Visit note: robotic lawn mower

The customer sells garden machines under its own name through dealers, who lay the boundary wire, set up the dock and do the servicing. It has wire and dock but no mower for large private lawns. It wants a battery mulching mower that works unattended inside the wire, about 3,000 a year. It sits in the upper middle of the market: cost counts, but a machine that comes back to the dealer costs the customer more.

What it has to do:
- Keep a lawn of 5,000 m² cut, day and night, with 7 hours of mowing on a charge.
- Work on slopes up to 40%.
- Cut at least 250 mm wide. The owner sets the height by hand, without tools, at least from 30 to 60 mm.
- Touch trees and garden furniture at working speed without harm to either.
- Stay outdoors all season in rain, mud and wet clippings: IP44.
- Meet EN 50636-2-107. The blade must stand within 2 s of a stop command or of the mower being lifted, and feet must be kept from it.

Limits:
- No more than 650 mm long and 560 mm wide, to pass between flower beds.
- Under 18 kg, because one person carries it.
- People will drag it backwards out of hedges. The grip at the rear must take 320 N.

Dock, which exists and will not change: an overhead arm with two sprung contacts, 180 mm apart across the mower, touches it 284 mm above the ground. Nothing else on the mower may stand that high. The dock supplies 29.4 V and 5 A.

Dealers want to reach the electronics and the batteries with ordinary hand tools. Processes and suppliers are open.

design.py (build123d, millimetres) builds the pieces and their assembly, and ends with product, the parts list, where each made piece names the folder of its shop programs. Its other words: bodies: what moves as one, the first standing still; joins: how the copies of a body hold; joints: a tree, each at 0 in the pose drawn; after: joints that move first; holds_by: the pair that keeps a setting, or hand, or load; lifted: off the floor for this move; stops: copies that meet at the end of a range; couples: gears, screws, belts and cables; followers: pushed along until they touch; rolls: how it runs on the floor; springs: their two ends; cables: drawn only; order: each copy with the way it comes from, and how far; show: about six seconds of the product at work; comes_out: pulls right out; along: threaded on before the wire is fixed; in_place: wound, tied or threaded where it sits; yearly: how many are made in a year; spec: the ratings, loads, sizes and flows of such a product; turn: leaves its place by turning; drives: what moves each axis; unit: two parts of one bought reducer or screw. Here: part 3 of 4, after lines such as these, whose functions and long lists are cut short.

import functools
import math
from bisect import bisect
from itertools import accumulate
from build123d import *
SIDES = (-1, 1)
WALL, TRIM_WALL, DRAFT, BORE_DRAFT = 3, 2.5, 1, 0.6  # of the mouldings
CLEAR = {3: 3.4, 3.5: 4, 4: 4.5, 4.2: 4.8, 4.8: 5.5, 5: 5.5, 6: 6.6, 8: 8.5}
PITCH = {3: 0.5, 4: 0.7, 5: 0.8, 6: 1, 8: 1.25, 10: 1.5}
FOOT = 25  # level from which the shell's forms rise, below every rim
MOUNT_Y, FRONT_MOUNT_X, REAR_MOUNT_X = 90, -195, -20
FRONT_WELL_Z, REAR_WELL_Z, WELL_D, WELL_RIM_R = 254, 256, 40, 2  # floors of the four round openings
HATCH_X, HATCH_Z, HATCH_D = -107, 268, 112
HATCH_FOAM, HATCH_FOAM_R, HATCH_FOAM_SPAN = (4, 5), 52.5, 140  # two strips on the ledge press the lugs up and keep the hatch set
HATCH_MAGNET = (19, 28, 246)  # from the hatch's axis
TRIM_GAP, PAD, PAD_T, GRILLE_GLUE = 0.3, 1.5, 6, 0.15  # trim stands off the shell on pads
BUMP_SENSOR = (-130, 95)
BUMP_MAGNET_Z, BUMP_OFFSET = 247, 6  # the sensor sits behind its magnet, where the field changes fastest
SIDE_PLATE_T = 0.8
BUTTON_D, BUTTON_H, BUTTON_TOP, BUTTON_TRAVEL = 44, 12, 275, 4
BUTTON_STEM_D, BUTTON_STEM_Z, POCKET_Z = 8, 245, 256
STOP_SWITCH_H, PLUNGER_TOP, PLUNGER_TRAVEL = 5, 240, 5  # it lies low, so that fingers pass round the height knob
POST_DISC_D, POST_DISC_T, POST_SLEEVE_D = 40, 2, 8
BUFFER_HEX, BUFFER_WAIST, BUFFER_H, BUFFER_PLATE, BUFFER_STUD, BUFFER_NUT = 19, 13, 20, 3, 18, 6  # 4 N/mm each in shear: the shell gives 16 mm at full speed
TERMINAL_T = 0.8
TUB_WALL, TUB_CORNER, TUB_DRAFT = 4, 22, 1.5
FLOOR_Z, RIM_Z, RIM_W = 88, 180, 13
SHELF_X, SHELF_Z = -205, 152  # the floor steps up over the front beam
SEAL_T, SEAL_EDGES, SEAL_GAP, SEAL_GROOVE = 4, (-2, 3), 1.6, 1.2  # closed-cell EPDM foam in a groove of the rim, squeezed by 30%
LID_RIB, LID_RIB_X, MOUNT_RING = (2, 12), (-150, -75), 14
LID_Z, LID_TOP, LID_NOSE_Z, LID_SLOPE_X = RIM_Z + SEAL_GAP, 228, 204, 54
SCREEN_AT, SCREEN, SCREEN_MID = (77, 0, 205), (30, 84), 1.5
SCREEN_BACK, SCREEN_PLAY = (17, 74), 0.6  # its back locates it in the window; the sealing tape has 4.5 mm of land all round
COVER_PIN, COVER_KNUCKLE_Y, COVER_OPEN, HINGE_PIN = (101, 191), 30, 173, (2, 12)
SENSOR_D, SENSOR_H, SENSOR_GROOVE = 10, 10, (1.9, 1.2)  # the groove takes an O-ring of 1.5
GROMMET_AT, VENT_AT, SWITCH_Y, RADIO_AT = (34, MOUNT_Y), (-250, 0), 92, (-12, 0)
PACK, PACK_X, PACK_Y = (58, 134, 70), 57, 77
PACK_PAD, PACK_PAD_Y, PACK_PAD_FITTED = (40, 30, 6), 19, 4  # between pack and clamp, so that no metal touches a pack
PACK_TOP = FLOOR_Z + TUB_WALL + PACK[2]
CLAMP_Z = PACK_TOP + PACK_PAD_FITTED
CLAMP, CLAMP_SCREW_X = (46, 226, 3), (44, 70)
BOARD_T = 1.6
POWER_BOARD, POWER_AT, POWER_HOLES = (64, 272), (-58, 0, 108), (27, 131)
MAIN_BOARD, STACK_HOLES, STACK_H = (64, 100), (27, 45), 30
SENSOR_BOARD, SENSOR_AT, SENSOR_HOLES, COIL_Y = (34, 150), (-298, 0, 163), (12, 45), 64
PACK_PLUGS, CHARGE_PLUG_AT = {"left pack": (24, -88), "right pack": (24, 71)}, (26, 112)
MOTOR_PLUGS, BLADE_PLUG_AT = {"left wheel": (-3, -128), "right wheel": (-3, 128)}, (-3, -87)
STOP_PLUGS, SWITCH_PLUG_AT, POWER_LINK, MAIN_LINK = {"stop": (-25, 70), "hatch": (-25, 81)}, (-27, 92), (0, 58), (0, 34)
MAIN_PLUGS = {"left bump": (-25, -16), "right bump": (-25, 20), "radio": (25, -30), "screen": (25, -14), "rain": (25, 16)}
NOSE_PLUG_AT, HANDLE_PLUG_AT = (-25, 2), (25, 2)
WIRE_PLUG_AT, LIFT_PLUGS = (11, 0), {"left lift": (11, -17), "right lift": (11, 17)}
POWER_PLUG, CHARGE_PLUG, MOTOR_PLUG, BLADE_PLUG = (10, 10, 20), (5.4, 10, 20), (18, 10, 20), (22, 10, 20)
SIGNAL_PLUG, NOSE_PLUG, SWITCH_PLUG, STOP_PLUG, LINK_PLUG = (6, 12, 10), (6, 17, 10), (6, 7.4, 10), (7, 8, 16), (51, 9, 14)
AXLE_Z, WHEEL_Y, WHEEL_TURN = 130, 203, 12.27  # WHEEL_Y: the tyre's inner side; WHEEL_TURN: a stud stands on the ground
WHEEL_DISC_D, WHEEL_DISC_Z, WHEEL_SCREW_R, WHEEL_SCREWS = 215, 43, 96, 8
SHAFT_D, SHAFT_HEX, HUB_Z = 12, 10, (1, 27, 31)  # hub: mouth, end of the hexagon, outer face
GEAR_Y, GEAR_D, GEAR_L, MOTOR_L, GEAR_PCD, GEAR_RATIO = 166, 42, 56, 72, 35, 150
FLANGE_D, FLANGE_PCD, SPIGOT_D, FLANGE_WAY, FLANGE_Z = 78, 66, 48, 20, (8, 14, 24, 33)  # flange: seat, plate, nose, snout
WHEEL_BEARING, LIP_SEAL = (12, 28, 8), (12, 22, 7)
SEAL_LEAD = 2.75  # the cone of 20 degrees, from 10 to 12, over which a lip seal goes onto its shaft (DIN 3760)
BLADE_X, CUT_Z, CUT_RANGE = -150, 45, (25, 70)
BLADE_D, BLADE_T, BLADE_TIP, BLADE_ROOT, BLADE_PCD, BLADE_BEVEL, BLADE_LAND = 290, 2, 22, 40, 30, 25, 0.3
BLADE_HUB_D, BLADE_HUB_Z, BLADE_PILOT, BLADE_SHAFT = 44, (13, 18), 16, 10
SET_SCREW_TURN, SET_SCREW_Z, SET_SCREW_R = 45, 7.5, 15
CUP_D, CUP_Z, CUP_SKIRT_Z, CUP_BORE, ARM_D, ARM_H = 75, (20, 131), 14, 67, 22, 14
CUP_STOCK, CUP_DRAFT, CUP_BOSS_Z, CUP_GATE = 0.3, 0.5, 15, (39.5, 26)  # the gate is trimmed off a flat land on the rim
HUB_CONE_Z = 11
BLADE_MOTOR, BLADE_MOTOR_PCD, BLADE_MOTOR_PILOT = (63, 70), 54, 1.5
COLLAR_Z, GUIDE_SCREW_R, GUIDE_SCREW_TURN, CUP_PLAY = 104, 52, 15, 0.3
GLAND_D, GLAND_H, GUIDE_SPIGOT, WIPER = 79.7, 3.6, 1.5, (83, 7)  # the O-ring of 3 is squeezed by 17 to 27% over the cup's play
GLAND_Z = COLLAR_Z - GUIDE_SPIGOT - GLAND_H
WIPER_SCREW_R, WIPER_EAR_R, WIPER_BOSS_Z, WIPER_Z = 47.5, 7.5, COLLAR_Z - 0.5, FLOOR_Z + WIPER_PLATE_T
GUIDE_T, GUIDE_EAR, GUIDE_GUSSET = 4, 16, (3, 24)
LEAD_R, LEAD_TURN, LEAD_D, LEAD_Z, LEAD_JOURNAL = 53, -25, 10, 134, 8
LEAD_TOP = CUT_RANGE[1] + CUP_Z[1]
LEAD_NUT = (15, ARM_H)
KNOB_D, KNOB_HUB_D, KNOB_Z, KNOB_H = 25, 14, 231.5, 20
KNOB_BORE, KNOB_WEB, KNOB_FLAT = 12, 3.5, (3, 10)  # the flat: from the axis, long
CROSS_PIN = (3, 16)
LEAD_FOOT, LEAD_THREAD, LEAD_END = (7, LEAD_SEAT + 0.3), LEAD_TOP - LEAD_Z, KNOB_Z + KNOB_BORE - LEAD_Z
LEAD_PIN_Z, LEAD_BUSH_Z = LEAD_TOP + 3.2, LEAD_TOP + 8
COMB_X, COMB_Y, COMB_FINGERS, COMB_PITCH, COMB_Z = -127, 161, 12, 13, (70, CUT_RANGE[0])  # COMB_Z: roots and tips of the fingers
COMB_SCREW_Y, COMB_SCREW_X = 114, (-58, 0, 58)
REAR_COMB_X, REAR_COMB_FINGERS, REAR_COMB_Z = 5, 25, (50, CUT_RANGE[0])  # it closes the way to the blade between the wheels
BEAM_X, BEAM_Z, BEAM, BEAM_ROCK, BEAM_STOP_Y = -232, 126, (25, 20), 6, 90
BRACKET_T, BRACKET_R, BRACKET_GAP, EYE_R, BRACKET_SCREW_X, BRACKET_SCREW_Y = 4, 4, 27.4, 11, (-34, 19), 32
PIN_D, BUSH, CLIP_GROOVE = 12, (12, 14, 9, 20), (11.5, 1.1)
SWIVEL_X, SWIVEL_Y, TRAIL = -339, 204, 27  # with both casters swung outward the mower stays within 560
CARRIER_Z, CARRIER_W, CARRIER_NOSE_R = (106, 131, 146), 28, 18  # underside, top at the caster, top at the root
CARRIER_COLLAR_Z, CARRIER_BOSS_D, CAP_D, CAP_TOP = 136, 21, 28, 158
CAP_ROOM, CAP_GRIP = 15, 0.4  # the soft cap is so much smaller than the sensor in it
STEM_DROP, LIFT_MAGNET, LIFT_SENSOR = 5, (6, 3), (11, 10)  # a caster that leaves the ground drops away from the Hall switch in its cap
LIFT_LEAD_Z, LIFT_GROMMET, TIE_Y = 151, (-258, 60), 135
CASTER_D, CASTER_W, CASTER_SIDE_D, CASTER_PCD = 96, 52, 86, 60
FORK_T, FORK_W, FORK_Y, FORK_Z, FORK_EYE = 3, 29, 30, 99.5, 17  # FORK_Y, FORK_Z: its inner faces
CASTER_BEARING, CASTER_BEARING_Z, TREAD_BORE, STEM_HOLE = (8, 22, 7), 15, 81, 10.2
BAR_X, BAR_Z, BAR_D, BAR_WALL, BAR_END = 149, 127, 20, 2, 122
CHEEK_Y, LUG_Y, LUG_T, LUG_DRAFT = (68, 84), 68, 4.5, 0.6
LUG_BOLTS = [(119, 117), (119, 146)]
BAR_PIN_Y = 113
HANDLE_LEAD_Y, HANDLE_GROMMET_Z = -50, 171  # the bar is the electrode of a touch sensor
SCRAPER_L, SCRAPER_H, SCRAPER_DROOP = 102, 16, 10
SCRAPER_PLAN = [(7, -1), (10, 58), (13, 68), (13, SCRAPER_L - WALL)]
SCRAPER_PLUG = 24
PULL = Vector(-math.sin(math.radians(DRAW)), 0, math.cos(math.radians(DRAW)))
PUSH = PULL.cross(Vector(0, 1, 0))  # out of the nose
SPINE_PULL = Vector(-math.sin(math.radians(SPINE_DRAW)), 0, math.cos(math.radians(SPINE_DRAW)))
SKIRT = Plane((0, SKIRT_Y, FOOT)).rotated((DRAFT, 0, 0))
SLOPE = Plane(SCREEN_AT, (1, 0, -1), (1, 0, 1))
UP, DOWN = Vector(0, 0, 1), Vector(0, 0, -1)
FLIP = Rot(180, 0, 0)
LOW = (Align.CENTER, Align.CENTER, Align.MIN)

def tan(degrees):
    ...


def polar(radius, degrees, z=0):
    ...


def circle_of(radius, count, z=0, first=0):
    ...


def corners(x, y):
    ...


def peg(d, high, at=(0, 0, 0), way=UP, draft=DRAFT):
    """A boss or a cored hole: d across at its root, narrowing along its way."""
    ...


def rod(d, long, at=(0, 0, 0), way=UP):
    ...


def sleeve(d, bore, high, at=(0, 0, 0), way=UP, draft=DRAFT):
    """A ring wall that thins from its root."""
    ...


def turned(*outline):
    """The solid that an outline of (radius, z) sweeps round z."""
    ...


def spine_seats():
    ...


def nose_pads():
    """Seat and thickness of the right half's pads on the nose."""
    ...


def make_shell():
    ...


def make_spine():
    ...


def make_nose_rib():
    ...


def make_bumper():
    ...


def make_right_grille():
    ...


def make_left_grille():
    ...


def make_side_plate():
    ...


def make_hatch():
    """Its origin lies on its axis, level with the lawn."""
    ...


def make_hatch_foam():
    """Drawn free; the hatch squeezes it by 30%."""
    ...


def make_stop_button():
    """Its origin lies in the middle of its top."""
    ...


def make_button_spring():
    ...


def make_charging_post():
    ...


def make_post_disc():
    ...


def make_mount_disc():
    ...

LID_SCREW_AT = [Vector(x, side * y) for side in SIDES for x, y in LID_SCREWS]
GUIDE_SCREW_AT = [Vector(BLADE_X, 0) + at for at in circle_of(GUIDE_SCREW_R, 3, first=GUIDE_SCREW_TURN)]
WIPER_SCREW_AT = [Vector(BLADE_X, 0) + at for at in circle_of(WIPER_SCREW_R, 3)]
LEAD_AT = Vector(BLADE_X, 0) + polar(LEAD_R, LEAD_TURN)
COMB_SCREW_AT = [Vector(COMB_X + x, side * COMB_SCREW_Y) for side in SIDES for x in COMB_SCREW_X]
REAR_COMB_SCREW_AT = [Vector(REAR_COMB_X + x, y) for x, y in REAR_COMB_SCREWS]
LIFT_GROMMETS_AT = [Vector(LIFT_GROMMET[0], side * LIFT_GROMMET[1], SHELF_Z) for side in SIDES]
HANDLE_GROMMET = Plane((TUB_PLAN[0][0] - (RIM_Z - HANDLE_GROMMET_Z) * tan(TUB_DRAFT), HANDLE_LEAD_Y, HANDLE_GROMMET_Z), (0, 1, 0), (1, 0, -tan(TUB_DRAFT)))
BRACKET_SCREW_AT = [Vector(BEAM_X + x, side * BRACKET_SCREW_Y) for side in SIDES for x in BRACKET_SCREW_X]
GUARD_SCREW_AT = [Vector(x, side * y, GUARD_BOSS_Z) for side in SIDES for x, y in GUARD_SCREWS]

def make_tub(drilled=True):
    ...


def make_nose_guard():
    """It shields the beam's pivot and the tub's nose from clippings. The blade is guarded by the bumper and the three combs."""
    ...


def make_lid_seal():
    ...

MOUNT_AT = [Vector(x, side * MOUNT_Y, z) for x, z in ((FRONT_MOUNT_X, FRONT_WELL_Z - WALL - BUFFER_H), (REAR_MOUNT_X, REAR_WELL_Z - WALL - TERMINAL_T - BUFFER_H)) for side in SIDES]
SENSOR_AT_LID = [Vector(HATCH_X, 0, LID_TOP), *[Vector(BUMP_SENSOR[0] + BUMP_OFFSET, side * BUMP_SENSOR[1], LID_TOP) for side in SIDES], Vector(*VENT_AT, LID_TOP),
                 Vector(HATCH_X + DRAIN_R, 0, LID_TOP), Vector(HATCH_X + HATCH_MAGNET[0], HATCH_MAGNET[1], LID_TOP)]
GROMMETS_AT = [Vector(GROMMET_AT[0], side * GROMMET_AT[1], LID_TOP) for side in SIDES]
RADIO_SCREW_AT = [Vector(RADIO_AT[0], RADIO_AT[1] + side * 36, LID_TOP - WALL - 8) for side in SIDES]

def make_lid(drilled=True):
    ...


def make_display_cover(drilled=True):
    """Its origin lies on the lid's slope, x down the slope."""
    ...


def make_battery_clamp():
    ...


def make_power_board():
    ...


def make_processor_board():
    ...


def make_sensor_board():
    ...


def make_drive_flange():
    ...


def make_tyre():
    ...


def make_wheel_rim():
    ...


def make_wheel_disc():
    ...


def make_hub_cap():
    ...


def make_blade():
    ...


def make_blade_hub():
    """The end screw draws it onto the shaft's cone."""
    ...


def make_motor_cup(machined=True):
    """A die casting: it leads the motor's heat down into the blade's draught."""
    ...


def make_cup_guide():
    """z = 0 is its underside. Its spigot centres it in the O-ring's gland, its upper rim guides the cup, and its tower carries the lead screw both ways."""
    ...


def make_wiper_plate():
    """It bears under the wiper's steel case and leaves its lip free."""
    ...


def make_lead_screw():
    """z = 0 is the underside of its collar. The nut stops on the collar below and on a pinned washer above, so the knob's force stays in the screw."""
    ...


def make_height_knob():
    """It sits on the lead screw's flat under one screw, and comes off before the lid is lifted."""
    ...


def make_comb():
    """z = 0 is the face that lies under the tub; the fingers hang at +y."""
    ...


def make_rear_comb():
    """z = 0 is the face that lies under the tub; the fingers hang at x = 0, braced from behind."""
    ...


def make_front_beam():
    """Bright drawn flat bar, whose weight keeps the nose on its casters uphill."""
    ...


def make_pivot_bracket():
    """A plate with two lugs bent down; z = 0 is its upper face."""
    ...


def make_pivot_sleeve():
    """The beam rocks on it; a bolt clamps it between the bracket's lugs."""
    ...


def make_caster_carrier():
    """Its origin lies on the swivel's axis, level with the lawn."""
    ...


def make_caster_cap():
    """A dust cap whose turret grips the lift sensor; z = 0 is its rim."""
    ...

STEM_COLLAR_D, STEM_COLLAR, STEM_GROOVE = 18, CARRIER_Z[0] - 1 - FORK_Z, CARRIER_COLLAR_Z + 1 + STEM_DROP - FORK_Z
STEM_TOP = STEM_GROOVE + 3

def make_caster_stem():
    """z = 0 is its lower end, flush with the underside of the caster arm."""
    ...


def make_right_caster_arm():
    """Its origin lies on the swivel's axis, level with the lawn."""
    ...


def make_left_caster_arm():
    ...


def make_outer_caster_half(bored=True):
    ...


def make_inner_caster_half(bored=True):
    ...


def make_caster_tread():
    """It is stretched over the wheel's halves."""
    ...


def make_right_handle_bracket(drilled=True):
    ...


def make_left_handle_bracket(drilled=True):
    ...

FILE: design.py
def make_handle_bar():
    with BuildPart() as bar:
        add(sleeve(BAR_D, BAR_D - 2 * BAR_WALL, 2 * BAR_END, (0, -BAR_END, 0), (0, 1, 0), 0))
        add([rod(4, BAR_D, (0, side * BAR_PIN_Y, -BAR_D / 2)) for side in SIDES], mode=Mode.SUBTRACT)
        add(rod(3, BAR_D / 2, (0, HANDLE_LEAD_Y, 0)), mode=Mode.SUBTRACT)  # M3, for the touch sensor's terminal
    return bar.part


def scraper_slope(level=0):
    return Plane((0, WALL, level)).rotated((-SCRAPER_DROOP, 0, 0))


def drooping(outline, start, end):
    """A solid between two levels over the scraper's sloping middle, narrowing with draft."""
    with BuildPart() as piece:
        for level in (start, end):
            with BuildSketch(scraper_slope(level)) as section:
                Polygon(*outline, align=None)
                fillet(section.vertices(), 1)
                if level == end:
                    offset(amount=-abs(end - start) * tan(DRAFT))
        loft(ruled=True)
    return piece.part


def make_scraper():
    """It plugs into the handle bar and clears mud off the tyre; its origin lies at the bar's end."""
    out, half, end = Vector(0, 1, 0), SCRAPER_H / 2, SCRAPER_L - WALL
    groove = [(1.3, 60), (7.4, 60), (10, 68.5), (10, end - WALL), (1.3, end - WALL)]
    pockets = [[(4, 0.2), (7, 57), (-7, 57), (-4, 0.2)], groove, [(-x, y) for x, y in groove[::-1]]]
    with BuildPart() as flutes:  # they leave the plug a cross-section like a cross
        for way in (UP, DOWN):
            with BuildSketch(Plane(Vector(0, -11, 0) + way * 9, (1, 0, 0), -way)):
                with Locations((-5.9, 0), (5.9, 0)):
                    Rectangle(9, 21.8)
            extrude(amount=7.5, taper=DRAFT)
        add([peg(8, 10, (0, BAR_PIN_Y - BAR_END, 0), way) for way in (UP, DOWN)], mode=Mode.SUBTRACT)
    with BuildPart() as plug:
        add([rod(BAR_D - 2 * BAR_WALL - 0.4, SCRAPER_PLUG, way=-out), rod(BAR_D + 2, WALL, way=out)])
        chamfer(plug.faces().sort_by(Axis.Y)[0].edges(), 1)
        add(flutes.part, mode=Mode.SUBTRACT)
    with BuildPart() as scraper:
        add([drooping([*SCRAPER_PLAN, *[(-x, y) for x, y in SCRAPER_PLAN[::-1]]], 0, side * half) for side in SIDES])
        add([drooping(pocket, side * (half + 0.2), side * WALL / 2) for side in SIDES for pocket in pockets], mode=Mode.SUBTRACT)
        add(plug.part)
        add(rod(4, 20, (0, BAR_PIN_Y - BAR_END, -10)), mode=Mode.SUBTRACT)
    return scraper.part


# ---------------------------------------------------------------- bought parts; a screw's origin is the face that bears, its shank points to -z

def screw(outline, top, hexagon=0, cross=0):
    with BuildPart() as piece:
        add(turned(*outline))
        with BuildSketch(Plane.XY.offset(top)):
            if hexagon:
                RegularPolygon(hexagon / 2, 6, major_radius=False)
            else:
                Rectangle(cross, cross / 4)
                Rectangle(cross / 4, cross)
        extrude(amount=-0.5 * (hexagon or cross), mode=Mode.SUBTRACT)
    return piece.part


def shank(d, long, tip=0):
    return [(0, -long), (0.1 * d, -long), (d / 2, tip - long)] if tip else [(0, -long), (0.4 * d, -long), (d / 2, 0.1 * d - long)]


def cap_screw(d, long):
    r, key = {4: (3.5, 3), 5: (4.25, 4), 6: (5, 5)}[d]
    return screw([*shank(d, long), (d / 2, 0), (r, 0), (r, 0.9 * d), (0.9 * r, d), (0, d)], d, key)


def button_screw(d, long):
    r, high, key = {5: (4.75, 2.75, 3), 8: (7, 4.4, 5)}[d]
    return screw([*shank(d, long), (d / 2, 0), (r, 0), (r, 0.15 * high), (0.9 * r, 0.4 * high), (0.7 * r, 0.75 * high), (0.45 * r, high), (0, high)], high, key)


def pan_screw(d, long, tip=0.8):
    r, high = 0.95 * d, 0.82 * d
    return screw([*shank(d, long, tip * d), (d / 2, 0), (r, 0), (r, 0.55 * high), (0.65 * r, high), (0, high)], high, cross=d)


def sunk_screw(d, long):
    return screw([*shank(d, long, 1.2 * d), (d / 2, -d / 2), (d, 0), (0, 0)], 0, cross=1.1 * d)


def nut(d, flats, high, collar=0):
    with BuildPart() as piece:
        with BuildSketch():
            RegularPolygon(flats / 2, 6, major_radius=False)
        extrude(amount=high)
        if collar:
            add(peg(0.94 * flats, collar, (0, 0, high), UP, 20))
        add(rod(d, high + collar), mode=Mode.SUBTRACT)
    return piece.part


def ring(bore, outside, high):
    return turned((bore / 2, 0), (outside / 2, 0), (outside / 2, high), (bore / 2, high))


def o_ring(bore, cord):
    with BuildPart() as piece:
        Torus((bore + cord) / 2, cord / 2)
    return piece.part


def inner_ring(size):
    return ring(size[0], size[0] + 0.32 * (size[1] - size[0]), size[2])


def outer_ring(size):
    return ring(size[0] + 0.32 * (size[1] - size[0]) + 0.1, size[1], size[2])


def block(size, latch=0):
    """A keyed plug in its header, or any small case."""
    with BuildPart() as piece:
        Box(*size, align=LOW)
        chamfer(piece.faces().sort_by(Axis.Z)[-1].edges(), 0.6)
        if latch:
            with Locations((0, -size[1] / 2, size[2] / 2)):
                Box(3.4, latch, size[2] / 2 - 1, align=(Align.CENTER, Align.MAX, Align.MIN))
    return piece.part


def grommet(panel):
    return turned((1.5, -panel - 1.5), (4.5, -panel - 1.5), (4.5, -panel), (3, -panel), (3, 0), (4.5, 0), (4.5, 1.5), (1.5, 1.5))


def sensor_neck(long):
    """The thread of what sits in the lid, and the groove under its head."""
    r, (wide, deep) = SENSOR_D / 2, SENSOR_GROOVE
    return [(r, -long), (r, deep), (r + wide, deep), (r + wide, 0)]


def make_trim_screw(): return pan_screw(3.5, 13)
def make_board_screw(): return pan_screw(2.9, 9.5)
def make_case_screw(): return pan_screw(4.2, 13)
def make_lid_screw(): return pan_screw(4.2, 16)
def make_flange_screw(): return pan_screw(4.8, 19)
def make_stack_screw(): return pan_screw(3, 6, 0)
def make_caster_screw(): return sunk_screw(3.5, 40)
def make_gearbox_screw(): return cap_screw(4, 30)
def make_motor_screw(): return cap_screw(4, 12)
def make_foot_screw(): return cap_screw(4, 8)
def make_knob_screw(): return cap_screw(4, 10)
def make_wheel_screw(): return cap_screw(4, 22)
def make_hub_screw(): return cap_screw(6, 16)
def make_mount_screw(): return cap_screw(6, 10)
def make_pivot_bolt(): return cap_screw(6, 45)
def make_carrier_bolt(): return cap_screw(6, 50)
def make_handle_bolt(): return cap_screw(5, 30)
def make_blade_screw(): return button_screw(5, 10)
def make_caster_axle(): return button_screw(8, 70)
def make_hub_set_screw(): return screw([*shank(5, 10), (2.5, 0), (0, 0)], 0, 2.5)
def make_nut_m5(): return nut(5, 8, 4.7, 1.5)
def make_nut_m6(): return nut(6, 10, 5.2, 1.8)
def make_nut_m8(): return nut(8, 13, 6.8, 2.4)
def make_sensor_nut(): return nut(SENSOR_D, 16, 5)
def make_washer_m4(): return ring(4.3, 9, 0.8)
def make_washer_m8(): return ring(8.4, 16, 1.6)
def make_button_washer(): return ring(4.3, 12, 1)
def make_screw_seal(): return ring(4.1, 7, 1)
def make_post_sleeve(): return ring(6.2, POST_SLEEVE_D, WALL + POST_DISC_T)
def make_washer_m5(): return ring(5.3, 10, 1)
def make_washer_m6(): return ring(6.4, 12, 1.6)
def make_blade_washer(): return ring(5.3, 15, 1)
def make_hub_washer(): return ring(6.4, 18, 1.6)
def make_axle_washer(): return ring(8.4, 24, 2)
def make_axle_shim(): return ring(8.1, 12, 1)
def make_axle_spacer(): return ring(8.2, 12, FORK_Y - CASTER_BEARING_Z - CASTER_BEARING[2])
def make_bearing_spacer(): return ring(8.2, 12, 2 * CASTER_BEARING_Z)
def make_board_insert(): return turned((1.5, -6), (2, -6), (2, 0), (1.5, 0))
def make_height_nut(): return ring(LEAD_D, *LEAD_NUT)
def make_hinge_pin(): return ring(1.2, *HINGE_PIN)
def make_cross_pin(): return ring(1.8, *CROSS_PIN)
def make_bar_pin(): return ring(2.4, 4, 26)
def make_flange_o_ring(): return o_ring(SPIGOT_D, 2)
def make_cup_o_ring(): return o_ring(CUP_D, 3)
def make_lead_screw_o_ring(): return o_ring(LEAD_JOURNAL, 2)
def make_wheel_bearing_inner(): return inner_ring(WHEEL_BEARING)
def make_wheel_bearing_outer(): return outer_ring(WHEEL_BEARING)
def make_caster_bearing_inner(): return inner_ring(CASTER_BEARING)
def make_caster_bearing_outer(): return outer_ring(CASTER_BEARING)
def make_bump_magnet(): return rod(10, 5)
def make_lift_magnet(): return rod(*LIFT_MAGNET)
def make_lift_sensor(): return peg(*LIFT_SENSOR)
def make_power_plug(): return block(POWER_PLUG, 1.4)
def make_motor_plug(): return block(MOTOR_PLUG, 1.4)
def make_charge_plug(): return block(CHARGE_PLUG, 1.4)
def make_blade_plug(): return block(BLADE_PLUG, 1.4)
def make_stop_plug(): return block(STOP_PLUG)
def make_signal_plug(): return block(SIGNAL_PLUG)
def make_nose_plug(): return block(NOSE_PLUG)
def make_switch_plug(): return block(SWITCH_PLUG)
def make_link_plug(): return block(LINK_PLUG)
def make_wire_coil(): return turned((0, 0), (6, 0), (6, 2), (5.4, 2), (5.4, 11), (6, 11), (6, 13), (0, 13))
def make_pack_pad(): return block(PACK_PAD)
def make_grommet(): return grommet(WALL)
def make_tub_grommet(): return grommet(TUB_WALL)
def make_mount_o_ring(): return o_ring(MOUNT_RING, 1.5)
def make_main_switch(): return turned((0, -14), *sensor_neck(14), (8, 0), (8, 2), (7, 3), (0, 3))
def make_stop_switch(): return turned((0, -14), *sensor_neck(14), (8, 0), (8, STOP_SWITCH_H - 1), (7, STOP_SWITCH_H), (2.53, STOP_SWITCH_H), (2.53, -PLUNGER_TRAVEL), (0, -PLUNGER_TRAVEL))
def make_stop_plunger(): return turned((0, 0), (2.5, 0), (2.5, (top := PLUNGER_TOP - LID_TOP) - 2), (5, top - 2), (5, top), (0, top))
def make_sensor_o_ring(): return o_ring(SENSOR_D, 1.5)
def make_lid_sensor(): return turned((0, -14), *sensor_neck(14), (8, 0), (8, SENSOR_H - 1), (7, SENSOR_H), (0, SENSOR_H))
def make_vent(): return turned((2, -10), *sensor_neck(10), (8, 0), (8, 4), (6, 6), (0, 6), (0, 3), (2, 3))


def make_rain_sensor():
    with BuildPart() as sensor:
        add(turned((0, -14), *sensor_neck(14), (9, 0), (9, 4), (0, 4)))
        add([rod(3, 5, (0, side * 4, 4)) for side in SIDES])
    return sensor.part


def make_lip_seal():
    (r, out), w = (d / 2 for d in LIP_SEAL[:2]), LIP_SEAL[2]
    return turned((out - 0.4, 0), (out, 0.7), (out, w), (out - 1.3, w), (out - 1.3, 2), (r + 2, 2), (r + 2.4, w - 0.5), (r + 1.5, w - 0.5), (r, 5), (r + 1.3, 2), (r, 0.6), (r + 1.5, 0))


def make_wiper():
    """z = 0 is its outer face, where the lip bears on the cup."""
    r, out, high = CUP_D / 2, WIPER[0] / 2, WIPER[1]
    return turned((r, 0), (r + 1, 0), (r + 2.2, 3), (out - 1, 3), (out - 1, 0), (out, 0), (out, high - 0.6), (out - 0.4, high), (r + 0.6, high), (r + 0.6, 3), (r, 0.8))


def make_cable_tie():
    """It holds a lead against the beam's front."""
    (long, high), wide = BEAM, 3.6
    with BuildSketch(Plane.XZ) as held:
        Polygon((long / 2, high / 2), (-long / 2, high / 2), (-long / 2 - 3, 0.8), (-long / 2 - 3, -0.8), (-long / 2, -high / 2), (long / 2, -high / 2), align=None)
    with BuildPart() as tie:
        with BuildSketch(Plane.XZ):
            add(held.sketch_local)
            offset(amount=1.1)
            with Locations((long / 2 + 2.5, 0)):
                Rectangle(4.5, 6)
            add(held.sketch_local, mode=Mode.SUBTRACT)
        extrude(amount=wide / 2, both=True)
    return tie.part


def make_bush():
    (bore, outside, long, flange) = BUSH
    return turned((bore / 2, 1), (flange / 2, 1), (flange / 2, 0), (outside / 2, 0), (outside / 2, 1.8 - long), (outside / 2 - 0.3, 1 - long), (bore / 2, 1 - long))


def make_circlip():
    with BuildPart() as clip:
        with BuildSketch():
            with Locations((0, 0.36)):
                Circle(7.2)
            with Locations((-3.35, -6.2), (3.35, -6.2)):
                Rectangle(3.4, 4)
            with Locations((-3.35, -6.7), (3.35, -6.7)):
                Circle(0.85, mode=Mode.SUBTRACT)
            Circle(5.75, mode=Mode.SUBTRACT)
            Rectangle(3.3, 12, align=(Align.CENTER, Align.MAX), mode=Mode.SUBTRACT)
        extrude(amount=1)
    return clip.part


def make_standoff():
    with BuildPart() as standoff:
        with BuildSketch():
            RegularPolygon(2.75, 6, major_radius=False, rotation=30)
        extrude(amount=STACK_H)
        add(turned((0, 0), (2.8, 0), (3.25, 0.45), (3.25, STACK_H - 0.45), (2.8, STACK_H), (1.5, STACK_H), (1.5, STACK_H - 6), (0, STACK_H - 6)), mode=Mode.INTERSECT)
        add(turned((0, 0), (1.18, 0), (1.18, -0.75), (1.5, -0.75), (1.5, -5.7), (1.2, -6), (0, -6)))
    return standoff.part


def mount_plate(z):
    with BuildPart() as plate:
        with BuildSketch(Plane.XY.offset(z)):
            RegularPolygon(BUFFER_HEX / 2, 6, major_radius=False)
        extrude(amount=BUFFER_PLATE)
    return plate.part


def make_mount_stud_plate():
    with BuildPart() as plate:
        add([mount_plate(0), turned(*shank(6, BUFFER_STUD), (3, 0), (0, 0))])
    return plate.part


def make_mount_rubber():
    r, under, top = BUFFER_HEX / 2 - 0.5, BUFFER_H - BUFFER_NUT - 1, BUFFER_H - BUFFER_PLATE
    with BuildPart() as rubber:
        with BuildSketch(Plane.XZ):
            with BuildLine():
                waist = ThreePointArc((r, BUFFER_PLATE), (BUFFER_WAIST / 2, BUFFER_H / 2), (r, top))
                Polyline(waist @ 1, (4.2, top), (4.2, under), (0, under), (0, BUFFER_PLATE), waist @ 0)
            make_face()
        revolve(axis=Axis.Z)
    return rubber.part


def make_mount_nut_plate():
    with BuildPart() as plate:
        add([mount_plate(BUFFER_H - BUFFER_PLATE), rod(8.4, BUFFER_NUT + 1, (0, 0, BUFFER_H), DOWN)])
        add(rod(6, BUFFER_NUT, (0, 0, BUFFER_H), DOWN), mode=Mode.SUBTRACT)
    return plate.part


def make_ring_terminal():
    with BuildPart() as terminal:
        with BuildSketch():
            Circle(6)
            Rectangle(16, 4, align=(Align.MIN, Align.CENTER))
            Circle(3.2, mode=Mode.SUBTRACT)
        extrude(amount=TERMINAL_T)
        add(rod(5, 12, (13, 0, -1.9), (1, 0, 0)))
    return terminal.part


def make_handle_terminal():
    with BuildPart() as terminal:
        with BuildSketch():
            Circle(3)
            Rectangle(9, 3, align=(Align.MIN, Align.CENTER))
            Circle(1.6, mode=Mode.SUBTRACT)
        extrude(amount=TERMINAL_T)
        add(rod(4, 10, (6, 0, 2), (1, 0, 0)))
    return terminal.part


def make_battery_pack():
    with BuildPart() as pack:
        Box(*PACK, align=LOW)
        fillet(pack.edges(), 4)
    return pack.part


def make_touchscreen():
    with BuildPart() as screen:
        with BuildSketch(Plane((SCREEN_MID, 0, 0))):
            RectangleRounded(*SCREEN, 1.5)
        extrude(amount=3)
        with BuildSketch(Plane((SCREEN_MID + WALL / 2, 0, 0))):
            Rectangle(*SCREEN_BACK)
        extrude(amount=-WALL)
    return screen.part


def make_radio_module():
    """z = 0 is the upper face of its two ears."""
    with BuildPart() as module:
        with BuildSketch():
            SlotCenterToCenter(72, 10, rotation=90)
            with Locations((0, -36), (0, 36)):
                Circle(CLEAR[3] / 2, mode=Mode.SUBTRACT)
        extrude(amount=-2)
        with BuildSketch(Plane.XY.offset(-8)):
            RectangleRounded(44, 58, 3)
        extrude(amount=14)
    return module.part


# The gearmotor: z = 0 is the gearbox's face, the shaft points to +z.
SHAFT_END, GEAR_END = WHEEL_Y + HUB_Z[1] - GEAR_Y, -GEAR_L - MOTOR_L


def make_wheel_gearbox():
    r = GEAR_D / 2
    with BuildPart() as gearbox:
        add(turned((SHAFT_D / 2 + 0.03, 2), (WHEEL_BEARING[1] / 2 - 0.05, 2), (WHEEL_BEARING[1] / 2 - 0.05, 0), (r, 0), (r, -GEAR_L), (17, -GEAR_L), (17, -10), (SHAFT_D / 2 + 0.03, -10)))
        add([rod(4, 8, at, DOWN) for at in circle_of(GEAR_PCD / 2, 4)], mode=Mode.SUBTRACT)
    return gearbox.part


def make_wheel_shaft():
    """The output shaft with the planet carriers."""
    hexagon = HUB_Z[1] - HUB_Z[0]
    with BuildPart() as shaft:
        add([rod(33, GEAR_L - 11.5, (0, 0, -10.1), DOWN), turned((0, -10.1), (SHAFT_D / 2, -10.1), (SHAFT_D / 2, SHAFT_END - hexagon - SEAL_LEAD), (SHAFT_HEX / 2 - 0.05, SHAFT_END - hexagon), (0, SHAFT_END - hexagon))])
        with BuildSketch(Plane.XY.offset(SHAFT_END)):
            RegularPolygon(SHAFT_HEX / 2, 6, major_radius=False)
        extrude(amount=-hexagon - SEAL_LEAD)
        add(rod(6, 14, (0, 0, SHAFT_END), DOWN), mode=Mode.SUBTRACT)
    return shaft.part


def make_wheel_motor():
    """Can, stator and Hall sensor cap."""
    r, front = GEAR_D / 2, -GEAR_L
    return turned((2.53, front), (r, front), (r, front - 5), (r - 0.5, front - 5), (r - 0.5, GEAR_END + 14), (r, GEAR_END + 14), (r, GEAR_END + 1), (r - 1, GEAR_END), (0, GEAR_END),
                  (0, GEAR_END + 5), (2.53, GEAR_END + 5), (2.53, GEAR_END + 14), (11, GEAR_END + 14), (11, front - 7), (2.53, front - 7))


def make_wheel_motor_rotor():
    return turned((0, 1 - GEAR_L), (2.5, 1 - GEAR_L), (2.5, -GEAR_L - 7.1), (10.5, -GEAR_L - 7.1), (10.5, GEAR_END + 14.1), (2.5, GEAR_END + 14.1), (2.5, GEAR_END + 6), (0, GEAR_END + 6))


# The blade motor: z = 0 is the blade's underside.
MOTOR_FACE = CUP_Z[0] + 4


def make_blade_motor():
    r, top, bore = BLADE_MOTOR[0] / 2, MOTOR_FACE + BLADE_MOTOR[1], SHAFT_D / 2 + 0.03
    with BuildPart() as motor:
        add(ring(2 * bore, LIP_SEAL[1] - 0.03, BLADE_MOTOR_PILOT).moved(Pos(0, 0, MOTOR_FACE - BLADE_MOTOR_PILOT)))
        add(turned((bore, MOTOR_FACE), (r, MOTOR_FACE), (r, MOTOR_FACE + 11), (r - 1, MOTOR_FACE + 11), (r - 1, top - 11), (r, top - 11), (r, top - 2), (r - 2, top), (0, top), (0, top - 2),
                   (bore, top - 2), (bore, top - 11), (17, top - 11), (17, MOTOR_FACE + 11), (bore, MOTOR_FACE + 11)))
        add([rod(4, 8, at) for at in circle_of(BLADE_MOTOR_PCD / 2, 4, MOTOR_FACE, 45)], mode=Mode.SUBTRACT)
    return motor.part


def make_blade_motor_rotor():
    top, end, r = MOTOR_FACE + BLADE_MOTOR[1], BLADE_SHAFT / 2 - 0.01, SHAFT_D / 2
    with BuildPart() as rotor:
        add(turned((2.5, 0.5), (end - 0.4, 0.5), (end, 0.9), (end, HUB_CONE_Z), (r, HUB_CONE_Z + SEAL_LEAD), (r, MOTOR_FACE + 11.1), (16.5, MOTOR_FACE + 11.1), (16.5, top - 11.1), (r, top - 11.1),
                   (r, top - 3), (0, top - 3), (0, 12), (2.5, 12)))
        with Locations(Location(polar(end + 0.5, SET_SCREW_TURN, HUB_CONE_Z / 2), (0, 0, SET_SCREW_TURN))):
            Box(2, 10, HUB_CONE_Z - 0.6, mode=Mode.SUBTRACT)  # the flat
    return rotor.part


# ---------------------------------------------------------------- where the pieces stand

def on(origin, way=UP, x=None):
    """A place whose z points along way."""
    return Plane(origin, x, way).location if x else Plane(origin, z_dir=way).location

DRIVES = [on((0, side * GEAR_Y, AXLE_Z), (0, side, 0), (1, 0, 0)) for side in SIDES]
WHEELS = [on((0, side * WHEEL_Y, AXLE_Z), (0, side, 0), (1, 0, tan(WHEEL_TURN))) for side in SIDES]
CUTTER = Pos(BLADE_X, 0, CUT_Z) * Rot(0, 0, LEAD_TURN)
SWIVELS = [Pos(SWIVEL_X, side * SWIVEL_Y) for side in SIDES]
CASTERS = [on((SWIVEL_X + TRAIL, side * SWIVEL_Y, CASTER_D / 2), (0, side, 0), (1, 0, 0)) for side in SIDES]
PIVOT = on((BEAM_X - BRACKET_GAP / 2, 0, BEAM_Z), (1, 0, 0), (0, 1, 0))
MOUNTS = [Pos(at) for at in MOUNT_AT[:2]] + [Pos(at + UP * BUFFER_H) * FLIP for at in MOUNT_AT[2:]]
TERMINALS = [Pos(at + UP * BUFFER_H) for at in MOUNT_AT[2:]]
SWITCH = SLOPE.location * Pos(0, SWITCH_Y)
POWER_TOP = Vector(POWER_AT) + UP * BOARD_T
MAIN_TOP = POWER_TOP + UP * (STACK_H + BOARD_T)
SENSOR_TOP = Vector(SENSOR_AT) + UP * BOARD_T
SIGNAL_PLUG_AT = {**{name: MAIN_TOP + at for name, at in MAIN_PLUGS.items()}, **{name: SENSOR_TOP + at for name, at in LIFT_PLUGS.items()}}
NOSE_PLUGS_AT, SWITCH_PLUGS_AT = [MAIN_TOP + NOSE_PLUG_AT, SENSOR_TOP + WIRE_PLUG_AT], [POWER_TOP + SWITCH_PLUG_AT, MAIN_TOP + HANDLE_PLUG_AT]
HANDLE_TERMINAL = Pos(BAR_X, HANDLE_LEAD_Y, BAR_Z + BAR_D / 2) * Rot(0, 0, 180)
BEARING_Z = FLANGE_Z[2] - 2 - WHEEL_BEARING[2]

if __name__ == "__main__":
    piece = functools.cache(lambda make: make())

    def at_each(places, make):
        return [place * piece(make) for place in places]

    trim_screws = [on(seat - SPINE_PULL * PAD_T, -SPINE_PULL) for seat in spine_seats()]
    trim_screws += [on(Vector(seat.X, side * seat.Y, seat.Z) - PUSH * thick, -PUSH) for seat, thick in nose_pads() for side in (SIDES if seat.Y > 1 else [1])]
    skirt = Plane(SKIRT.from_local_coords((0, 0, -FOOT)), (1, 0, 0), -SKIRT.y_dir)
    plates = [Plane((0, -skirt.origin.Y, skirt.origin.Z), (1, 0, 0), (0, skirt.z_dir.Y, -skirt.z_dir.Z)).location, skirt.location * Pos(0, 0, -SIDE_PLATE_T)]
    bearings = [c * turn * Pos(0, 0, CASTER_BEARING_Z) for c in CASTERS for turn in (Pos(), FLIP)]
    bolts = [on((x, side * CHEEK_Y[1], z), (0, side, 0)) for side in SIDES for x, z in LUG_BOLTS]
    nuts = [b * Pos(0, 0, LUG_Y - 3 - LUG_T / 2 + (RIM_Z - b.position.Z - 5) * tan(LUG_DRAFT) - CHEEK_Y[1]) * FLIP for b in bolts]
    gearbox_screws = [d * Pos(at) for d in DRIVES for at in circle_of(GEAR_PCD / 2, 4, FLANGE_Z[2])]
    motor_screws = [CUTTER * Pos(at) * FLIP for at in circle_of(BLADE_MOTOR_PCD / 2, 4, CUP_Z[0], 45)]
    foot = Pos(LEAD_AT + UP * (LEAD_Z - LEAD_FOOT[1])) * FLIP

    assembly = Compound(children=[
        Pos() * make_tub(),  # Tub-1
        Pos(0, 0, RIM_Z + (SEAL_GAP - SEAL_GROOVE - SEAL_T) / 2) * make_lid_seal(),  # Lid seal-1
        Pos() * make_lid(),  # Lid-1
        *at_each([Pos(at + UP * (LID_Z + WALL)) for at in LID_SCREW_AT], make_lid_screw),  # Lid screw
        *at_each([Pos(PACK_X, side * PACK_Y + end * PACK_PAD_Y, (PACK_TOP + CLAMP_Z - PACK_PAD[2]) / 2) for side in SIDES for end in SIDES], make_pack_pad),  # Pack pad
        *at_each([Pos(PACK_X, side * PACK_Y, PACK_TOP - PACK[2]) for side in SIDES], make_battery_pack),  # Battery pack
        Pos(PACK_X, 0, CLAMP_Z) * make_battery_clamp(),  # Battery clamp-1
        *at_each([Pos(x, 0, CLAMP_Z + CLAMP[2]) for x in CLAMP_SCREW_X], make_case_screw),  # Clamp screw
        Pos(POWER_AT) * make_power_board(),  # Power board-1
        Pos(MAIN_TOP - UP * BOARD_T) * make_processor_board(),  # Processor board-1
        Pos(SENSOR_AT) * make_sensor_board(),  # Sensor board-1
        *at_each([Pos(Vector(POWER_AT) + at) for at in corners(*STACK_HOLES)], make_board_insert),  # Board insert
        *at_each([Pos(POWER_TOP + at) for at in corners(*STACK_HOLES)], make_standoff),  # Standoff
        *at_each([Pos(MAIN_TOP + at) for at in corners(*STACK_HOLES)], make_stack_screw),  # Stack screw
        *at_each([Pos(POWER_TOP + at) for at in corners(*POWER_HOLES)] + [Pos(SENSOR_TOP + at) for at in corners(*SENSOR_HOLES)], make_board_screw),  # Board screw
        *at_each([Pos(at - UP * 2) * FLIP for at in RADIO_SCREW_AT], make_board_screw),  # Board screw
        *at_each([Pos(POWER_TOP + at) for at in PACK_PLUGS.values()], make_power_plug),  # Power plug
        Pos(POWER_TOP + CHARGE_PLUG_AT) * make_charge_plug(),  # Charge plug-1
        Pos(POWER_TOP + BLADE_PLUG_AT) * make_blade_plug(),  # Blade plug-1
        *at_each([Pos(POWER_TOP + at) for at in STOP_PLUGS.values()], make_stop_plug),  # Stop plug
        *at_each([Pos(at) for at in SWITCH_PLUGS_AT], make_switch_plug),  # Switch plug
        *at_each([Pos(at) for at in NOSE_PLUGS_AT], make_nose_plug),  # Nose plug
        *at_each([Pos(POWER_TOP + at) * Rot(0, 0, 180 * (at[1] > 0)) for at in MOTOR_PLUGS.values()], make_motor_plug),  # Motor plug
        *at_each([Pos(at) for at in SIGNAL_PLUG_AT.values()], make_signal_plug),  # Signal plug
        *at_each([Pos(POWER_TOP + POWER_LINK), Pos(MAIN_TOP + MAIN_LINK)], make_link_plug),  # Link plug
        *at_each([Pos(SENSOR_TOP + (0, side * COIL_Y)) for side in SIDES], make_wire_coil),  # Wire coil
        Pos(*RADIO_AT, RADIO_SCREW_AT[0].Z) * make_radio_module(),  # Radio module-1
        SLOPE.location * make_touchscreen(),  # Touchscreen-1
        SLOPE.location * make_display_cover(),  # Display cover-1
        *at_each([on((COVER_PIN[0], side * (COVER_KNUCKLE_Y - 3.5), COVER_PIN[1]), (0, side, 0)) for side in SIDES], make_hinge_pin),  # Hinge pin
        Pos(SENSOR_AT_LID[0]) * make_stop_switch(),  # Stop switch-1
        Pos(SENSOR_AT_LID[0]) * make_stop_plunger(),  # Stop plunger-1
        *at_each([Pos(at) for at in SENSOR_AT_LID[1:3]], make_lid_sensor),  # Bump sensor
        Pos(SENSOR_AT_LID[3]) * make_vent(),  # Vent-1
        Pos(SENSOR_AT_LID[4]) * make_rain_sensor(),  # Rain sensor-1
        Pos(SENSOR_AT_LID[5]) * piece(make_lid_sensor),  # Hatch switch-1
        SWITCH * make_main_switch(),  # Main switch-1
        *at_each([place * Pos(0, 0, SENSOR_GROOVE[1] / 2) for place in [*map(Pos, SENSOR_AT_LID), SWITCH]], make_sensor_o_ring),  # Sensor O-ring
        *at_each([place * Pos(0, 0, -WALL) * FLIP for place in [*map(Pos, SENSOR_AT_LID), SWITCH]], make_sensor_nut),  # Sensor nut
        *at_each([Pos(at) for at in GROMMETS_AT], make_grommet),  # Grommet
        *at_each([*[Pos(at) * FLIP for at in LIFT_GROMMETS_AT], HANDLE_GROMMET.location], make_tub_grommet),  # Tub grommet
        *at_each([Pos(at - UP * SENSOR_GROOVE[1] / 2) for at in MOUNT_AT], make_mount_o_ring),  # Mount O-ring
        *at_each(MOUNTS, make_mount_stud_plate),  # Mount stud plate
        *at_each(MOUNTS, make_mount_rubber),  # Mount rubber
        *at_each(MOUNTS, make_mount_nut_plate),  # Mount nut plate
        *at_each([Pos(at - UP * WALL) * FLIP for at in MOUNT_AT], make_washer_m6),  # Mount washer
        *at_each([Pos(at - UP * (WALL + 1.6)) * FLIP for at in MOUNT_AT[:2]], make_nut_m6),  # Mount nut
        *at_each([Pos(at - UP * (WALL + 1.6)) * FLIP for at in MOUNT_AT[2:]], make_mount_screw),  # Mount screw
        *at_each(TERMINALS, make_ring_terminal),  # Ring terminal

        *at_each(DRIVES, make_wheel_gearbox),  # Wheel gearbox
        *at_each(DRIVES, make_wheel_motor),  # Wheel motor
        *at_each(DRIVES, make_wheel_motor_rotor),  # Wheel motor rotor
        *at_each([w * Pos(0, 0, GEAR_Y - WHEEL_Y) for w in WHEELS], make_wheel_shaft),  # Wheel shaft
        *at_each(DRIVES, make_drive_flange),  # Drive flange
        *at_each([d * Pos(0, 0, BEARING_Z) for d in DRIVES], make_wheel_bearing_inner),  # Wheel bearing inner
        *at_each([d * Pos(0, 0, BEARING_Z) for d in DRIVES], make_wheel_bearing_outer),  # Wheel bearing outer
        *at_each([d * Pos(0, 0, FLANGE_Z[3]) * FLIP for d in DRIVES] + [CUTTER * Pos(0, 0, CUP_BOSS_Z)], make_lip_seal),  # Lip seal
        *at_each([d * Pos(0, 0, FLANGE_Z[0] - 0.8) for d in DRIVES], make_flange_o_ring),  # Flange O-ring
        *at_each(gearbox_screws + motor_screws, make_screw_seal),  # Screw seal
        *at_each([place * Pos(0, 0, 1) for place in gearbox_screws], make_gearbox_screw),  # Gearbox screw
        *at_each([d * Pos(at) for d in DRIVES for at in circle_of(FLANGE_PCD / 2, 4, FLANGE_Z[1], 45)], make_flange_screw),  # Flange screw
        *at_each(WHEELS, make_wheel_rim),  # Wheel rim
        *at_each(WHEELS, make_tyre),  # Tyre
        *at_each(WHEELS, make_wheel_disc),  # Wheel disc
        *at_each([w * Pos(at) for w in WHEELS for at in circle_of(WHEEL_SCREW_R, WHEEL_SCREWS, WHEEL_DISC_Z - 4.5)], make_wheel_screw),  # Wheel screw
        *at_each([w * Pos(0, 0, HUB_Z[2]) for w in WHEELS], make_hub_washer),  # Hub washer
        *at_each([w * Pos(0, 0, HUB_Z[2] + 1.6) for w in WHEELS], make_hub_screw),  # Hub screw
        *at_each(WHEELS, make_hub_cap),  # Hub cap

        Pos(BLADE_X, 0, COLLAR_Z) * Rot(0, 0, LEAD_TURN) * make_cup_guide(),  # Cup guide-1
        *at_each([Pos(at + UP * (COLLAR_Z + GUIDE_T)) for at in GUIDE_SCREW_AT], make_case_screw),  # Guide screw
        Pos(BLADE_X, 0, GLAND_Z + GLAND_H / 2 - 0.15) * make_cup_o_ring(),  # Cup O-ring-1
        Pos(BLADE_X, 0, WIPER_Z) * make_wiper(),  # Wiper-1
        Pos(BLADE_X, 0, FLOOR_Z) * make_wiper_plate(),  # Wiper plate-1
        *at_each([Pos(at + UP * FLOOR_Z) * FLIP for at in WIPER_SCREW_AT], make_case_screw),  # Wiper screw
        CUTTER * make_motor_cup(),  # Motor cup-1
        CUTTER * Pos(LEAD_R, 0, CUP_Z[1] - ARM_H) * make_height_nut(),  # Height nut-1
        CUTTER * make_blade_motor(),  # Blade motor-1
        CUTTER * make_blade_motor_rotor(),  # Blade motor rotor-1
        *at_each([place * Pos(0, 0, 1) for place in motor_screws], make_motor_screw),  # Motor screw
        CUTTER * make_blade_hub(),  # Blade hub-1
        CUTTER * on(polar(BLADE_SHAFT / 2 - 0.51 + 10, SET_SCREW_TURN, SET_SCREW_Z), polar(1, SET_SCREW_TURN)) * make_hub_set_screw(),  # Hub set screw-1
        CUTTER * make_blade(),  # Blade-1
        CUTTER * FLIP * make_blade_washer(),  # Blade washer-1
        *at_each([CUTTER * Pos(at) * FLIP for at in [*circle_of(BLADE_PCD / 2, 4), DOWN]], make_blade_screw),  # Blade screw
        Pos(LEAD_AT + UP * LEAD_Z) * make_lead_screw(),  # Lead screw-1
        Pos(LEAD_AT + UP * (KNOB_Z - 1.8)) * make_lead_screw_o_ring(),  # Lead screw O-ring-1
        Pos(LEAD_AT + UP * KNOB_Z) * make_height_knob(),  # Height knob-1
        Pos(LEAD_AT + UP * (KNOB_Z + KNOB_BORE + KNOB_WEB)) * make_knob_screw(),  # Knob screw-1
        on(LEAD_AT + (-CROSS_PIN[1] / 2, 0, LEAD_PIN_Z), (1, 0, 0)) * make_cross_pin(),  # Cross pin-1
        Pos(LEAD_AT + UP * LEAD_TOP) * make_washer_m8(),  # Stop washer-1
        foot * make_washer_m4(),  # Foot washer-1
        foot * Pos(0, 0, 0.8) * make_foot_screw(),  # Foot screw-1
        *at_each([Pos(COMB_X, side * COMB_SCREW_Y, FLOOR_Z) * Rot(0, 0, 90 - 90 * side) for side in SIDES], make_comb),  # Comb
        *at_each([Pos(at + UP * (FLOOR_Z - WALL)) * FLIP for at in COMB_SCREW_AT + REAR_COMB_SCREW_AT], make_case_screw),  # Comb screw
        Pos(REAR_COMB_X, 0, FLOOR_Z) * make_rear_comb(),  # Rear comb-1

        Pos() * make_nose_guard(),  # Nose guard-1
        *at_each([Pos(at - UP * WALL) * FLIP for at in GUARD_SCREW_AT], make_case_screw),  # Guard screw
        Pos(BEAM_X, 0, SHELF_Z) * make_pivot_bracket(),  # Pivot bracket-1
        *at_each([Pos(at + UP * (SHELF_Z - BRACKET_T)) * FLIP for at in BRACKET_SCREW_AT], make_flange_screw),  # Bracket screw
        PIVOT * make_pivot_sleeve(),  # Pivot sleeve-1
        PIVOT * Pos(0, 0, BRACKET_GAP + BRACKET_T) * make_pivot_bolt(),  # Pivot bolt-1
        PIVOT * Pos(0, 0, -BRACKET_T) * FLIP * piece(make_nut_m6),  # Pivot nut-1
        Pos(BEAM_X, 0, BEAM_Z) * make_front_beam(),  # Front beam-1
        *at_each([on((BEAM_X + side * BEAM[0] / 2, 0, BEAM_Z), (side, 0, 0)) for side in SIDES], make_bush),  # Bush
        *at_each([s * place for s in SWIVELS for place in (Pos(0, 0, CARRIER_Z[0]) * FLIP, Pos(0, 0, CARRIER_COLLAR_Z))], make_bush),  # Bush
        *at_each([s * Pos(0, 0, FORK_Z + STEM_GROOVE) for s in SWIVELS], make_circlip),  # Circlip
        *at_each(SWIVELS, make_caster_carrier),  # Caster carrier
        *at_each([Pos(BEAM_X, side * SWIVEL_Y, CARRIER_Z[2]) for side in SIDES], make_carrier_bolt),  # Carrier bolt
        *at_each([Pos(BEAM_X, side * SWIVEL_Y, CARRIER_Z[0]) * FLIP for side in SIDES], make_nut_m6),  # Carrier nut
        *at_each([s * Pos(0, 0, CARRIER_Z[1]) for s in SWIVELS], make_caster_cap),  # Caster cap
        *at_each([s * Pos(0, 0, FORK_Z) for s in SWIVELS], make_caster_stem),  # Caster stem
        *at_each([s * Pos(0, 0, FORK_Z + STEM_TOP - LIFT_MAGNET[1]) for s in SWIVELS], make_lift_magnet),  # Lift magnet
        *at_each([s * Pos(0, 0, CARRIER_Z[1] + CAP_ROOM) for s in SWIVELS], make_lift_sensor),  # Lift sensor
        *at_each([Pos(BEAM_X, side * TIE_Y, BEAM_Z) for side in SIDES], make_cable_tie),  # Cable tie
        SWIVELS[0] * make_left_caster_arm(),  # Left caster arm-1
        SWIVELS[1] * make_right_caster_arm(),  # Right caster arm-1
        *at_each(CASTERS, make_outer_caster_half),  # Outer caster half
        *at_each([c * FLIP for c in CASTERS], make_inner_caster_half),  # Inner caster half
        *at_each(CASTERS, make_caster_tread),  # Caster tread
        *at_each([c * Pos(at) for c in CASTERS for at in circle_of(CASTER_PCD / 2, 4, CASTER_W / 2 - 0.1)], make_caster_screw),  # Caster screw
        *at_each(bearings, make_caster_bearing_inner),  # Caster bearing inner
        *at_each(bearings, make_caster_bearing_outer),  # Caster bearing outer
        *at_each([c * Pos(0, 0, -CASTER_BEARING_Z) for c in CASTERS], make_bearing_spacer),  # Bearing spacer
        *at_each([b * Pos(0, 0, CASTER_BEARING[2]) for b in bearings[::2]], make_axle_spacer),  # Axle spacer
        *at_each([b * Pos(0, 0, CASTER_BEARING[2]) for b in bearings[1::2]], make_axle_shim),  # Axle shim
        *at_each([b * Pos(0, 0, CASTER_BEARING[2] + 1) for b in bearings[1::2]], make_nut_m8),  # Axle nut
        *at_each([c * Pos(0, 0, FORK_Y + FORK_T) for c in CASTERS], make_axle_washer),  # Axle washer
        *at_each([c * Pos(0, 0, FORK_Y + FORK_T + 2) for c in CASTERS], make_caster_axle),  # Caster axle

        Pos() * make_left_handle_bracket(),  # Left handle bracket-1
        Pos() * make_right_handle_bracket(),  # Right handle bracket-1
        *at_each(bolts + nuts, make_washer_m5),  # Handle washer
        *at_each([b * Pos(0, 0, 1) for b in bolts], make_handle_bolt),  # Handle bolt
        *at_each([place * Pos(0, 0, 1) for place in nuts], make_nut_m5),  # Handle nut
        Pos(BAR_X, 0, BAR_Z) * make_handle_bar(),  # Handle bar-1
        HANDLE_TERMINAL * make_handle_terminal(),  # Handle terminal-1
        HANDLE_TERMINAL * Pos(0, 0, TERMINAL_T) * piece(make_stack_screw),  # Terminal screw-1
        *at_each([Pos(BAR_X, side * BAR_END, BAR_Z) * Rot(0, 0, 90 - 90 * side) for side in SIDES], make_scraper),  # Scraper
        *at_each([Pos(BAR_X, side * BAR_PIN_Y, BAR_Z - 13) for side in SIDES], make_bar_pin),  # Bar pin

        Pos() * make_shell(),  # Shell-1
        Pos() * make_spine(),  # Spine-1
        Pos() * make_nose_rib(),  # Nose rib-1
        Pos() * make_bumper(),  # Bumper-1
        Pos() * make_left_grille(),  # Left grille-1
        Pos() * make_right_grille(),  # Right grille-1
        *at_each(trim_screws, make_trim_screw),  # Trim screw
        *at_each(plates, make_side_plate),  # Side plate
        *at_each([on((BUMP_SENSOR[0], side * BUMP_SENSOR[1], BUMP_MAGNET_Z), PULL) for side in SIDES], make_bump_magnet),  # Bump magnet
        *at_each([Pos(FRONT_MOUNT_X, side * MOUNT_Y, FRONT_WELL_Z) for side in SIDES], make_mount_disc),  # Mount disc
        *at_each([Pos(REAR_MOUNT_X, side * MOUNT_Y, REAR_WELL_Z - WALL) for side in SIDES], make_post_sleeve),  # Post sleeve
        *at_each([Pos(REAR_MOUNT_X, side * MOUNT_Y, REAR_WELL_Z) for side in SIDES], make_post_disc),  # Post disc
        *at_each([Pos(REAR_MOUNT_X, side * MOUNT_Y, REAR_WELL_Z + POST_DISC_T) for side in SIDES], make_charging_post),  # Charging post
        *at_each([Pos(HATCH_X, 0, HATCH_Z - TRIM_WALL - HATCH_FOAM[1] + 0.3) * Rot(0, 0, 90 - 90 * side) for side in SIDES], make_hatch_foam),  # Hatch foam
        Pos(Vector(HATCH_X, 0) + HATCH_MAGNET) * piece(make_bump_magnet),  # Hatch magnet-1
        Pos(HATCH_X, 0, 0) * make_hatch(),  # Hatch-1
        Pos(HATCH_X, 0, BUTTON_TOP) * make_stop_button(),  # Stop button-1
        Pos(HATCH_X, 0, POCKET_Z) * make_button_spring(),  # Button spring-1
        Pos(HATCH_X, 0, BUTTON_STEM_Z) * FLIP * make_button_washer(),  # Button washer-1
        Pos(HATCH_X, 0, BUTTON_STEM_Z - 1) * FLIP * piece(make_trim_screw),  # Button screw-1
    ])


# ---------------------------------------------------------------- the product

def xyz(point):
    return [round(v, 3) for v in Vector(point)]


def copies(name, *numbers):
    return [f"{name}-{n}" for n in numbers]


def of_side(k, *singles, **several):
    """The copies on one side (1 left, 2 right); several: names with their count on a side."""
    return [f"{name}-{k}" for name in singles] + [f"{name.replace('_', ' ')}-{(k - 1) * n + i}" for name, n in several.items() for i in range(1, n + 1)]


def made(name, material, finish, **more):
    return {name: {"folder": name.lower().replace(" ", "_"), "material": material, "finish": finish, **more}}


def unit(name, material, finish, grams, *threads):
    return {"bought": name, "material": material, "finish": finish, "grams": grams, **({"threads": list(threads)} if threads else {})}


def thread(d, start, end, male=False, pitch=None):
    return {"male": male, "d": d, "pitch": pitch or PITCH[d], "from": xyz(start), "to": xyz(end)}


def stainless(name):
    return {"bought": name, "finish": "stainless steel"}


def put(names, way, travel):
    return {"put": [names] if isinstance(names, str) else names, "from": xyz(way), "travel": travel}


def hinge(name, carrier, at, axis, **more):
    return {"name": name, "type": "hinge", "on": carrier, "moves": name, "at": xyz(at), "axis": xyz(axis), **more}


def lead(d, finish, *path, start="chassis", runs=1):
    """A cable along straight runs, with bends of four diameters' radius between them; the first runs lie on the body start."""
    points = [Vector(p) for p in path]
    ways = [(b - a).normalized() for a, b in zip(points, points[1:])]
    through = [(points[0], ways[0])]
    for corner, before, after in zip(points[1:], ways, ways[1:]):
        back = 4 * d * tan(before.get_angle(after) / 2)
        through += [(corner - before * back, before), (corner + after * back, after)]
    through.append((points[-1], ways[-1]))
    return {"d": d, "finish": finish, "through": [[start if k < 2 * runs else "chassis", xyz(p), xyz(way)] for k, (p, way) in enumerate(through)]}


def into(plug, size, level):
    """The last two points of a lead that drops into a plug from that level."""
    return (plug.X, plug.Y, level), plug + UP * size[2]


NAMES = {1: "left", 2: "right"}
GEARMOTOR = "brushless planetary gear motor 42 mm, 25.9 V 40 W, three-stage gearbox 150:1, 37 rpm, 6.5 N m, Hall sensors"
BLADE_DRIVE = "brushless motor 63 mm, 25.9 V 160 W, 3000 rpm, 0.5 N m, two sealed ball bearings, Hall sensors, thermistor"
STOP_SWITCH = "sealed plunger switch M10, normally closed, 30 V 1 A, IP67, 4 N, opens at 1.2 mm of its 5 mm stroke"
SEALED_608 = "sealed deep groove ball bearing 608-2RS, 8 x 22 x 7"
BUFFER = "waisted rubber buffer mount 19 x 20 M6, 45 Shore A, stainless hexagon plates, stud 18 mm and tapped hole"
GLOSS, MATT = "#101012 glossy plastic", "#1e1e20 plastic"
SENSOR_THREAD = thread(SENSOR_D, (0, 0, 0), (0, 0, -14), True, 1)
POWER_PLUG_COPIES = [*copies("Power plug", 1, 2), "Charge plug-1", *copies("Motor plug", 1, 2), "Blade plug-1", *copies("Stop plug", 1, 2), "Switch plug-1", "Link plug-1"]
MAIN_PLUG_COPIES = [*copies("Signal plug", *range(1, 6)), "Nose plug-1", "Switch plug-2", "Link plug-2"]
SENSOR_PLUG_COPIES = [*copies("Signal plug", 6, 7), "Nose plug-2", *copies("Wire coil", 1, 2)]


def lift_lead(side, name):
    """From a caster cap along carrier and beam, with a free loop up to the tub's shelf."""
    front, hole = BEAM_X - BEAM[0] / 2 - 1.5, LIFT_GROMMETS_AT[side > 0]
    return lead(3, "grey plastic", (SWIVEL_X + LIFT_SENSOR[0] / 2, side * SWIVEL_Y, LIFT_LEAD_Z), (front - 4, side * SWIVEL_Y, LIFT_LEAD_Z), (front - 4, side * 184, LIFT_LEAD_Z),
                (front, side * (TIE_Y + 16), BEAM_Z), (front, side * (TIE_Y - 16), BEAM_Z), (hole.X, side * 88, 116), (hole.X, hole.Y, 120), (hole.X, hole.Y, 190),
                *into(SIGNAL_PLUG_AT[f"{name} lift"], SIGNAL_PLUG, 190), start="front beam", runs=4)
